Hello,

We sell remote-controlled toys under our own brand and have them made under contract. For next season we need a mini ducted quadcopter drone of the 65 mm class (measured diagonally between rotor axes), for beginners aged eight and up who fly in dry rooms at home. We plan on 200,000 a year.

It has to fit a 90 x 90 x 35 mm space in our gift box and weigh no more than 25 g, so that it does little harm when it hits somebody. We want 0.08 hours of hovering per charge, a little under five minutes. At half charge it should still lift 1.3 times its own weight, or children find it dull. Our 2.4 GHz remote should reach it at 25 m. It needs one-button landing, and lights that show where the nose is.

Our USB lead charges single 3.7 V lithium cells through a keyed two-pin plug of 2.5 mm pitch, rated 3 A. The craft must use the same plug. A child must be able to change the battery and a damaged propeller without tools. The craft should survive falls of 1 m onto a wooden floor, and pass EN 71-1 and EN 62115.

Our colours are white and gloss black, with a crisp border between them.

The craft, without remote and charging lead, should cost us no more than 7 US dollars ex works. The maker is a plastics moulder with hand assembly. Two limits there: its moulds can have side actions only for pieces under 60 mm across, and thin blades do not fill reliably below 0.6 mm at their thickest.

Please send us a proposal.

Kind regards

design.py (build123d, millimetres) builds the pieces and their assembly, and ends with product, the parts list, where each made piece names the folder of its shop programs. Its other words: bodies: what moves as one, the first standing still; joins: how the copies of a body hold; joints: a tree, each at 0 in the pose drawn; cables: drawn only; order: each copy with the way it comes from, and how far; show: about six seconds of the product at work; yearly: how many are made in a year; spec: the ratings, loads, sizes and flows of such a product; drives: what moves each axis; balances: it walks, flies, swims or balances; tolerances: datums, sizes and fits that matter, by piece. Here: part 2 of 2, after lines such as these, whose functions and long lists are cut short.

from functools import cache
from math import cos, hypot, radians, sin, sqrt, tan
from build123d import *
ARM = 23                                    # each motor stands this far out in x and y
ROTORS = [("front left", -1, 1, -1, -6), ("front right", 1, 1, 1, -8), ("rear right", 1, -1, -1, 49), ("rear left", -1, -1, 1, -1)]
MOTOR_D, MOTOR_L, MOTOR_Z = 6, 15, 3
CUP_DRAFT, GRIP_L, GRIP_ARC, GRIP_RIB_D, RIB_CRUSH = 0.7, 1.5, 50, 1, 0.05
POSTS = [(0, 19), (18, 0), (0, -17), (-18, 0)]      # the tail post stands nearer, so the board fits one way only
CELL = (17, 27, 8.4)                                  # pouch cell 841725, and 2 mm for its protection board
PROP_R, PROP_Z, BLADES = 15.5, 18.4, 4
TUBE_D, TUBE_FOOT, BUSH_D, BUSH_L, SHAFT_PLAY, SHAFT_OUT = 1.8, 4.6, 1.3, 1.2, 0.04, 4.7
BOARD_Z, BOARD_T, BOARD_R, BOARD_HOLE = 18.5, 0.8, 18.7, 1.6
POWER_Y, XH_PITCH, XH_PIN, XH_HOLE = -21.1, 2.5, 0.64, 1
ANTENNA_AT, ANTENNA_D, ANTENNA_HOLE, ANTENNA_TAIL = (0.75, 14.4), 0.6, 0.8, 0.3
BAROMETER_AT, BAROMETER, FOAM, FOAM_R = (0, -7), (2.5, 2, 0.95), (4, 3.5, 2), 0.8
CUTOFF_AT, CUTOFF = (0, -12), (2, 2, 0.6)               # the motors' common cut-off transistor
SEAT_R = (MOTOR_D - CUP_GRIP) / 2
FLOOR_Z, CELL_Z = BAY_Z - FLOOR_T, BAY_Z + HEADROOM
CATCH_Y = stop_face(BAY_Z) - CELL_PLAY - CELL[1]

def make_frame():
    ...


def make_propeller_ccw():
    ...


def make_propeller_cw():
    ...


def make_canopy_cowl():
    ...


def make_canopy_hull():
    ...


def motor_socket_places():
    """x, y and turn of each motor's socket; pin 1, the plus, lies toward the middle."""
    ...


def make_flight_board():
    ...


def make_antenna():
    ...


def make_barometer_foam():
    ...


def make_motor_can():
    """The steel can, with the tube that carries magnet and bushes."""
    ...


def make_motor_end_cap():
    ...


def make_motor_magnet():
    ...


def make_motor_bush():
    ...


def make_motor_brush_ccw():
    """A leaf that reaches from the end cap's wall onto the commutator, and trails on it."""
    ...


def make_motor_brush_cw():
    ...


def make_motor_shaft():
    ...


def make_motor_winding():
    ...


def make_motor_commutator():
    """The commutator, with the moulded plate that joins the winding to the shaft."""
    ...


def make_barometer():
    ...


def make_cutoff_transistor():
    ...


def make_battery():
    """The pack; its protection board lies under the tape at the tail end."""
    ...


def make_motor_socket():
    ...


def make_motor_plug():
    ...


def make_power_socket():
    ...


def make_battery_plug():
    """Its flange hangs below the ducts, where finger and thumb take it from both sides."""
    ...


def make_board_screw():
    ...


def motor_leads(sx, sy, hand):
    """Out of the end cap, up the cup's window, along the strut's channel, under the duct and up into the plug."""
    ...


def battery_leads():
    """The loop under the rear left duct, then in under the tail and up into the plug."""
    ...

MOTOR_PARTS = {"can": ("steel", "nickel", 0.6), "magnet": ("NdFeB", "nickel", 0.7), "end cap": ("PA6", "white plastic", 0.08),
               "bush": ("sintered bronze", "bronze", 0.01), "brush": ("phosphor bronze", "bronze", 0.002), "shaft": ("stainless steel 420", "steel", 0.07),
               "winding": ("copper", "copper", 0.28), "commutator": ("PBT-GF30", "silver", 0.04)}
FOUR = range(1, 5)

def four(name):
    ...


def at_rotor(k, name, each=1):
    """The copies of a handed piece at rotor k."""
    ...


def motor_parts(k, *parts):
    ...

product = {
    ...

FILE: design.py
    # Direct drive. peak is the stall torque and speed the free speed. Under its propeller a motor hovers at about 23,000 rpm and 0.26 mN m.
    # At full throttle a fresh cell sags to 3.4 V, less 0.06 V in Q5: 29,000 rpm, 0.42 mN m, and the four lift about 36 g; at half charge, 3.15 V and 33 g.
    "drives": [{"joint": rotor[0], "by": motor_parts(k, "can", "winding"), "rated": 0.0003, "peak": 0.0013, "speed": 300000} for k, rotor in zip(FOUR, ROTORS)],
    "balances": True,
    # Rails
    #   VBAT 3.7 V (3.0 to 4.2) from the cell by its red and black lead and J1 (3 A): 1.93 A in hover, 2.85 A at full throttle on a fresh cell.
    #     U1 reads this current at the shunt R17, starts the motors on a ramp, and holds the sum under 3 A.
    #     The plug is the power switch, and the cell's protection circuit is the fuse for a short.
    #   +2V8 from U4, 25 mA, steady down to 2.9 V: processor and radio U1, gyro and accelerometer U2, barometer U3 (both on I2C).
    # Motors, 0.48 A in hover, 0.71 A at full throttle and 2 A stalled, each by its own pair of leads, a 1 A plug and a 5.7 A low-side MOSFET
    #   front left J2, Q1, CW; front right J3, Q2, CCW; rear right J4, Q3, CW; rear left J5, Q4, CCW.
    #   Q5, the cut-off transistor, lies in the common return of Q1 to Q4. Pulses from U1's control loop, not from a timer, hold its gate at about 2.2 V
    #     through a capacitor and two diodes. When they cease, a resistor empties the gate within 20 ms and Q5 opens.
    #   A blocked rotor draws 0.5 A or more over what its throttle asks: after 0.2 s of that at the shunt, U1 stops all four.
    # The stop is a radio command from the remote: U1 drops all four gates, and pull-downs keep them low in reset. Every stop ends Q5's pulses too.
    # The remote, the charger and the firmware are left out
    "cables": [*[wire for _, sx, sy, hand, _ in ROTORS for wire in motor_leads(sx, sy, hand)], *battery_leads()],
    "order": [
        {"put": ["Frame-1"]},
        # each motor's plug and leads go ahead of it, down the cup and out of the inner window
        *[{"put": motor_parts(k, *MOTOR_PARTS), "from": [0, 0, 1], "travel": 22} for k in FOUR],
        {"group": "board", "steps": [
            {"put": ["Flight board-1"]},
            {"put": ["Barometer-1", "Cutoff transistor-1"], "from": [0, 0, 1], "travel": 4},
            {"put": [*four("Motor socket"), "Power socket-1"], "from": [0, 0, -1], "travel": 6},
            {"put": ["Barometer foam-1"], "from": [0, 0, 1], "travel": 6},
            {"put": ["Antenna-1"], "from": [0, 0, 1], "travel": 6}]},
        {"put": ["@board"], "from": [0, 0, 1], "travel": 15},
        {"put": four("Board screw"), "from": [0, 0, 1], "travel": 10},
        {"put": four("Motor plug"), "from": [0, 0, -1], "travel": 18},
        {"group": "canopy", "steps": [{"put": ["Canopy hull-1"]}, {"put": ["Canopy cowl-1"], "from": [0, 0, 1], "travel": 16}]},
        {"put": ["@canopy"], "from": [0, 0, 1], "travel": 15},
        {"put": [copy for k in FOUR for copy in at_rotor(k, "Propeller")], "from": [0, 0, 1], "travel": 10},
        {"put": ["Battery-1"], "from": [0, -1, 0], "travel": 58},
        {"put": ["Battery plug-1"], "from": [0, 0, -1], "travel": 18},
    ],
    "show": [
        {"light": True, "seconds": 0.5},
        {"move": {"front left": 360, "front right": 360, "rear right": 360, "rear left": 360}, "seconds": 1.2},
        {"move": {"front left": 1800, "front right": 1800, "rear right": 1800, "rear left": 1800}, "seconds": 1.6, "steady": True},
        {"move": {"front left": 2700, "front right": 2700, "rear right": 3240, "rear left": 3240}, "seconds": 1.3, "steady": True},
        {"move": {"front left": 4140, "front right": 3600, "rear right": 4680, "rear left": 4140}, "seconds": 1.3, "steady": True},
    ],
    # The seats' core pins are cut toward the tight side, so that no motor is loose.
    "tolerances": {"Frame": {"features": [{"at": [sx * ARM, sy * ARM, MOTOR_Z + GRIP_L / 2], "d": 2 * SEAT_R, "size": [-0.1, 0.04]} for _, sx, sy, _, _ in ROTORS]}},
    "spec": {"grams": 22.9, "size": [82, 82, 30], "volts": 3.7, "watts": 7.1, "run_hours": 0.09, "use": "toy"},
}

if __name__ == "__main__":
    cw, ccw = ([Pos(sx * ARM, sy * ARM, MOTOR_Z) for _, sx, sy, hand, _ in ROTORS if hand == way] for way in (-1, 1))
    hubs = [(hand, Pos(sx * ARM, sy * ARM, PROP_Z) * Rot(Z=angle)) for _, sx, sy, hand, angle in ROTORS]
    sockets = [Pos(x, y, BOARD_Z) * Rot(Z=turn) for x, y, turn in motor_socket_places()]
    clockwise, anticlockwise, screw = make_propeller_cw(), make_propeller_ccw(), make_board_screw()
    can, magnet, end_cap, bush = make_motor_can(), make_motor_magnet(), make_motor_end_cap(), make_motor_bush()
    brush_cw, brush_ccw = make_motor_brush_cw(), make_motor_brush_ccw()
    shaft, winding, commutator = make_motor_shaft(), make_motor_winding(), make_motor_commutator()
    socket, plug = make_motor_socket(), make_motor_plug()
    assembly = Compound(children=[
        Location() * make_frame(),  # Frame-1
        Location() * make_canopy_cowl(),  # Canopy cowl-1
        Location() * make_canopy_hull(),  # Canopy hull-1
        *[place * clockwise for hand, place in hubs if hand < 0],  # Propeller CW
        *[place * anticlockwise for hand, place in hubs if hand > 0],  # Propeller CCW
        *[place * can for place in cw],  # Motor can CW
        *[place * magnet for place in cw],  # Motor magnet CW
        *[place * end_cap for place in cw],  # Motor end cap CW
        *[place * Pos(Z=z) * bush for place in cw for z in (TUBE_FOOT, MOTOR_L - BUSH_L)],  # Motor bush CW
        *[place * Rot(Z=turn) * brush_cw for place in cw for turn in (0, 180)],  # Motor brush CW
        *[place * shaft for place in cw],  # Motor shaft CW
        *[place * winding for place in cw],  # Motor winding CW
        *[place * commutator for place in cw],  # Motor commutator CW
        *[place * can for place in ccw],  # Motor can CCW
        *[place * magnet for place in ccw],  # Motor magnet CCW
        *[place * end_cap for place in ccw],  # Motor end cap CCW
        *[place * Pos(Z=z) * bush for place in ccw for z in (TUBE_FOOT, MOTOR_L - BUSH_L)],  # Motor bush CCW
        *[place * Rot(Z=turn) * brush_ccw for place in ccw for turn in (0, 180)],  # Motor brush CCW
        *[place * shaft for place in ccw],  # Motor shaft CCW
        *[place * winding for place in ccw],  # Motor winding CCW
        *[place * commutator for place in ccw],  # Motor commutator CCW
        Pos(Z=BOARD_Z) * make_flight_board(),  # Flight board-1
        *[Pos(x, y, BOARD_Z + BOARD_T) * screw for x, y in POSTS],  # Board screw
        *[place * socket for place in sockets],  # Motor socket
        *[place * plug for place in sockets],  # Motor plug
        Pos(0, POWER_Y, BOARD_Z) * make_power_socket(),  # Power socket-1
        Pos(0, POWER_Y, BOARD_Z) * make_battery_plug(),  # Battery plug-1
        Pos(*ANTENNA_AT, BOARD_Z - ANTENNA_TAIL) * make_antenna(),  # Antenna-1
        Pos(*BAROMETER_AT, BOARD_Z + BOARD_T) * make_barometer(),  # Barometer-1
        Pos(*CUTOFF_AT, BOARD_Z + BOARD_T) * make_cutoff_transistor(),  # Cutoff transistor-1
        Pos(*BAROMETER_AT, BOARD_Z + BOARD_T + BAROMETER[2]) * make_barometer_foam(),  # Barometer foam-1
        Pos(0, CATCH_Y + CELL[1] / 2, CELL_Z) * make_battery(),  # Battery-1
    ])
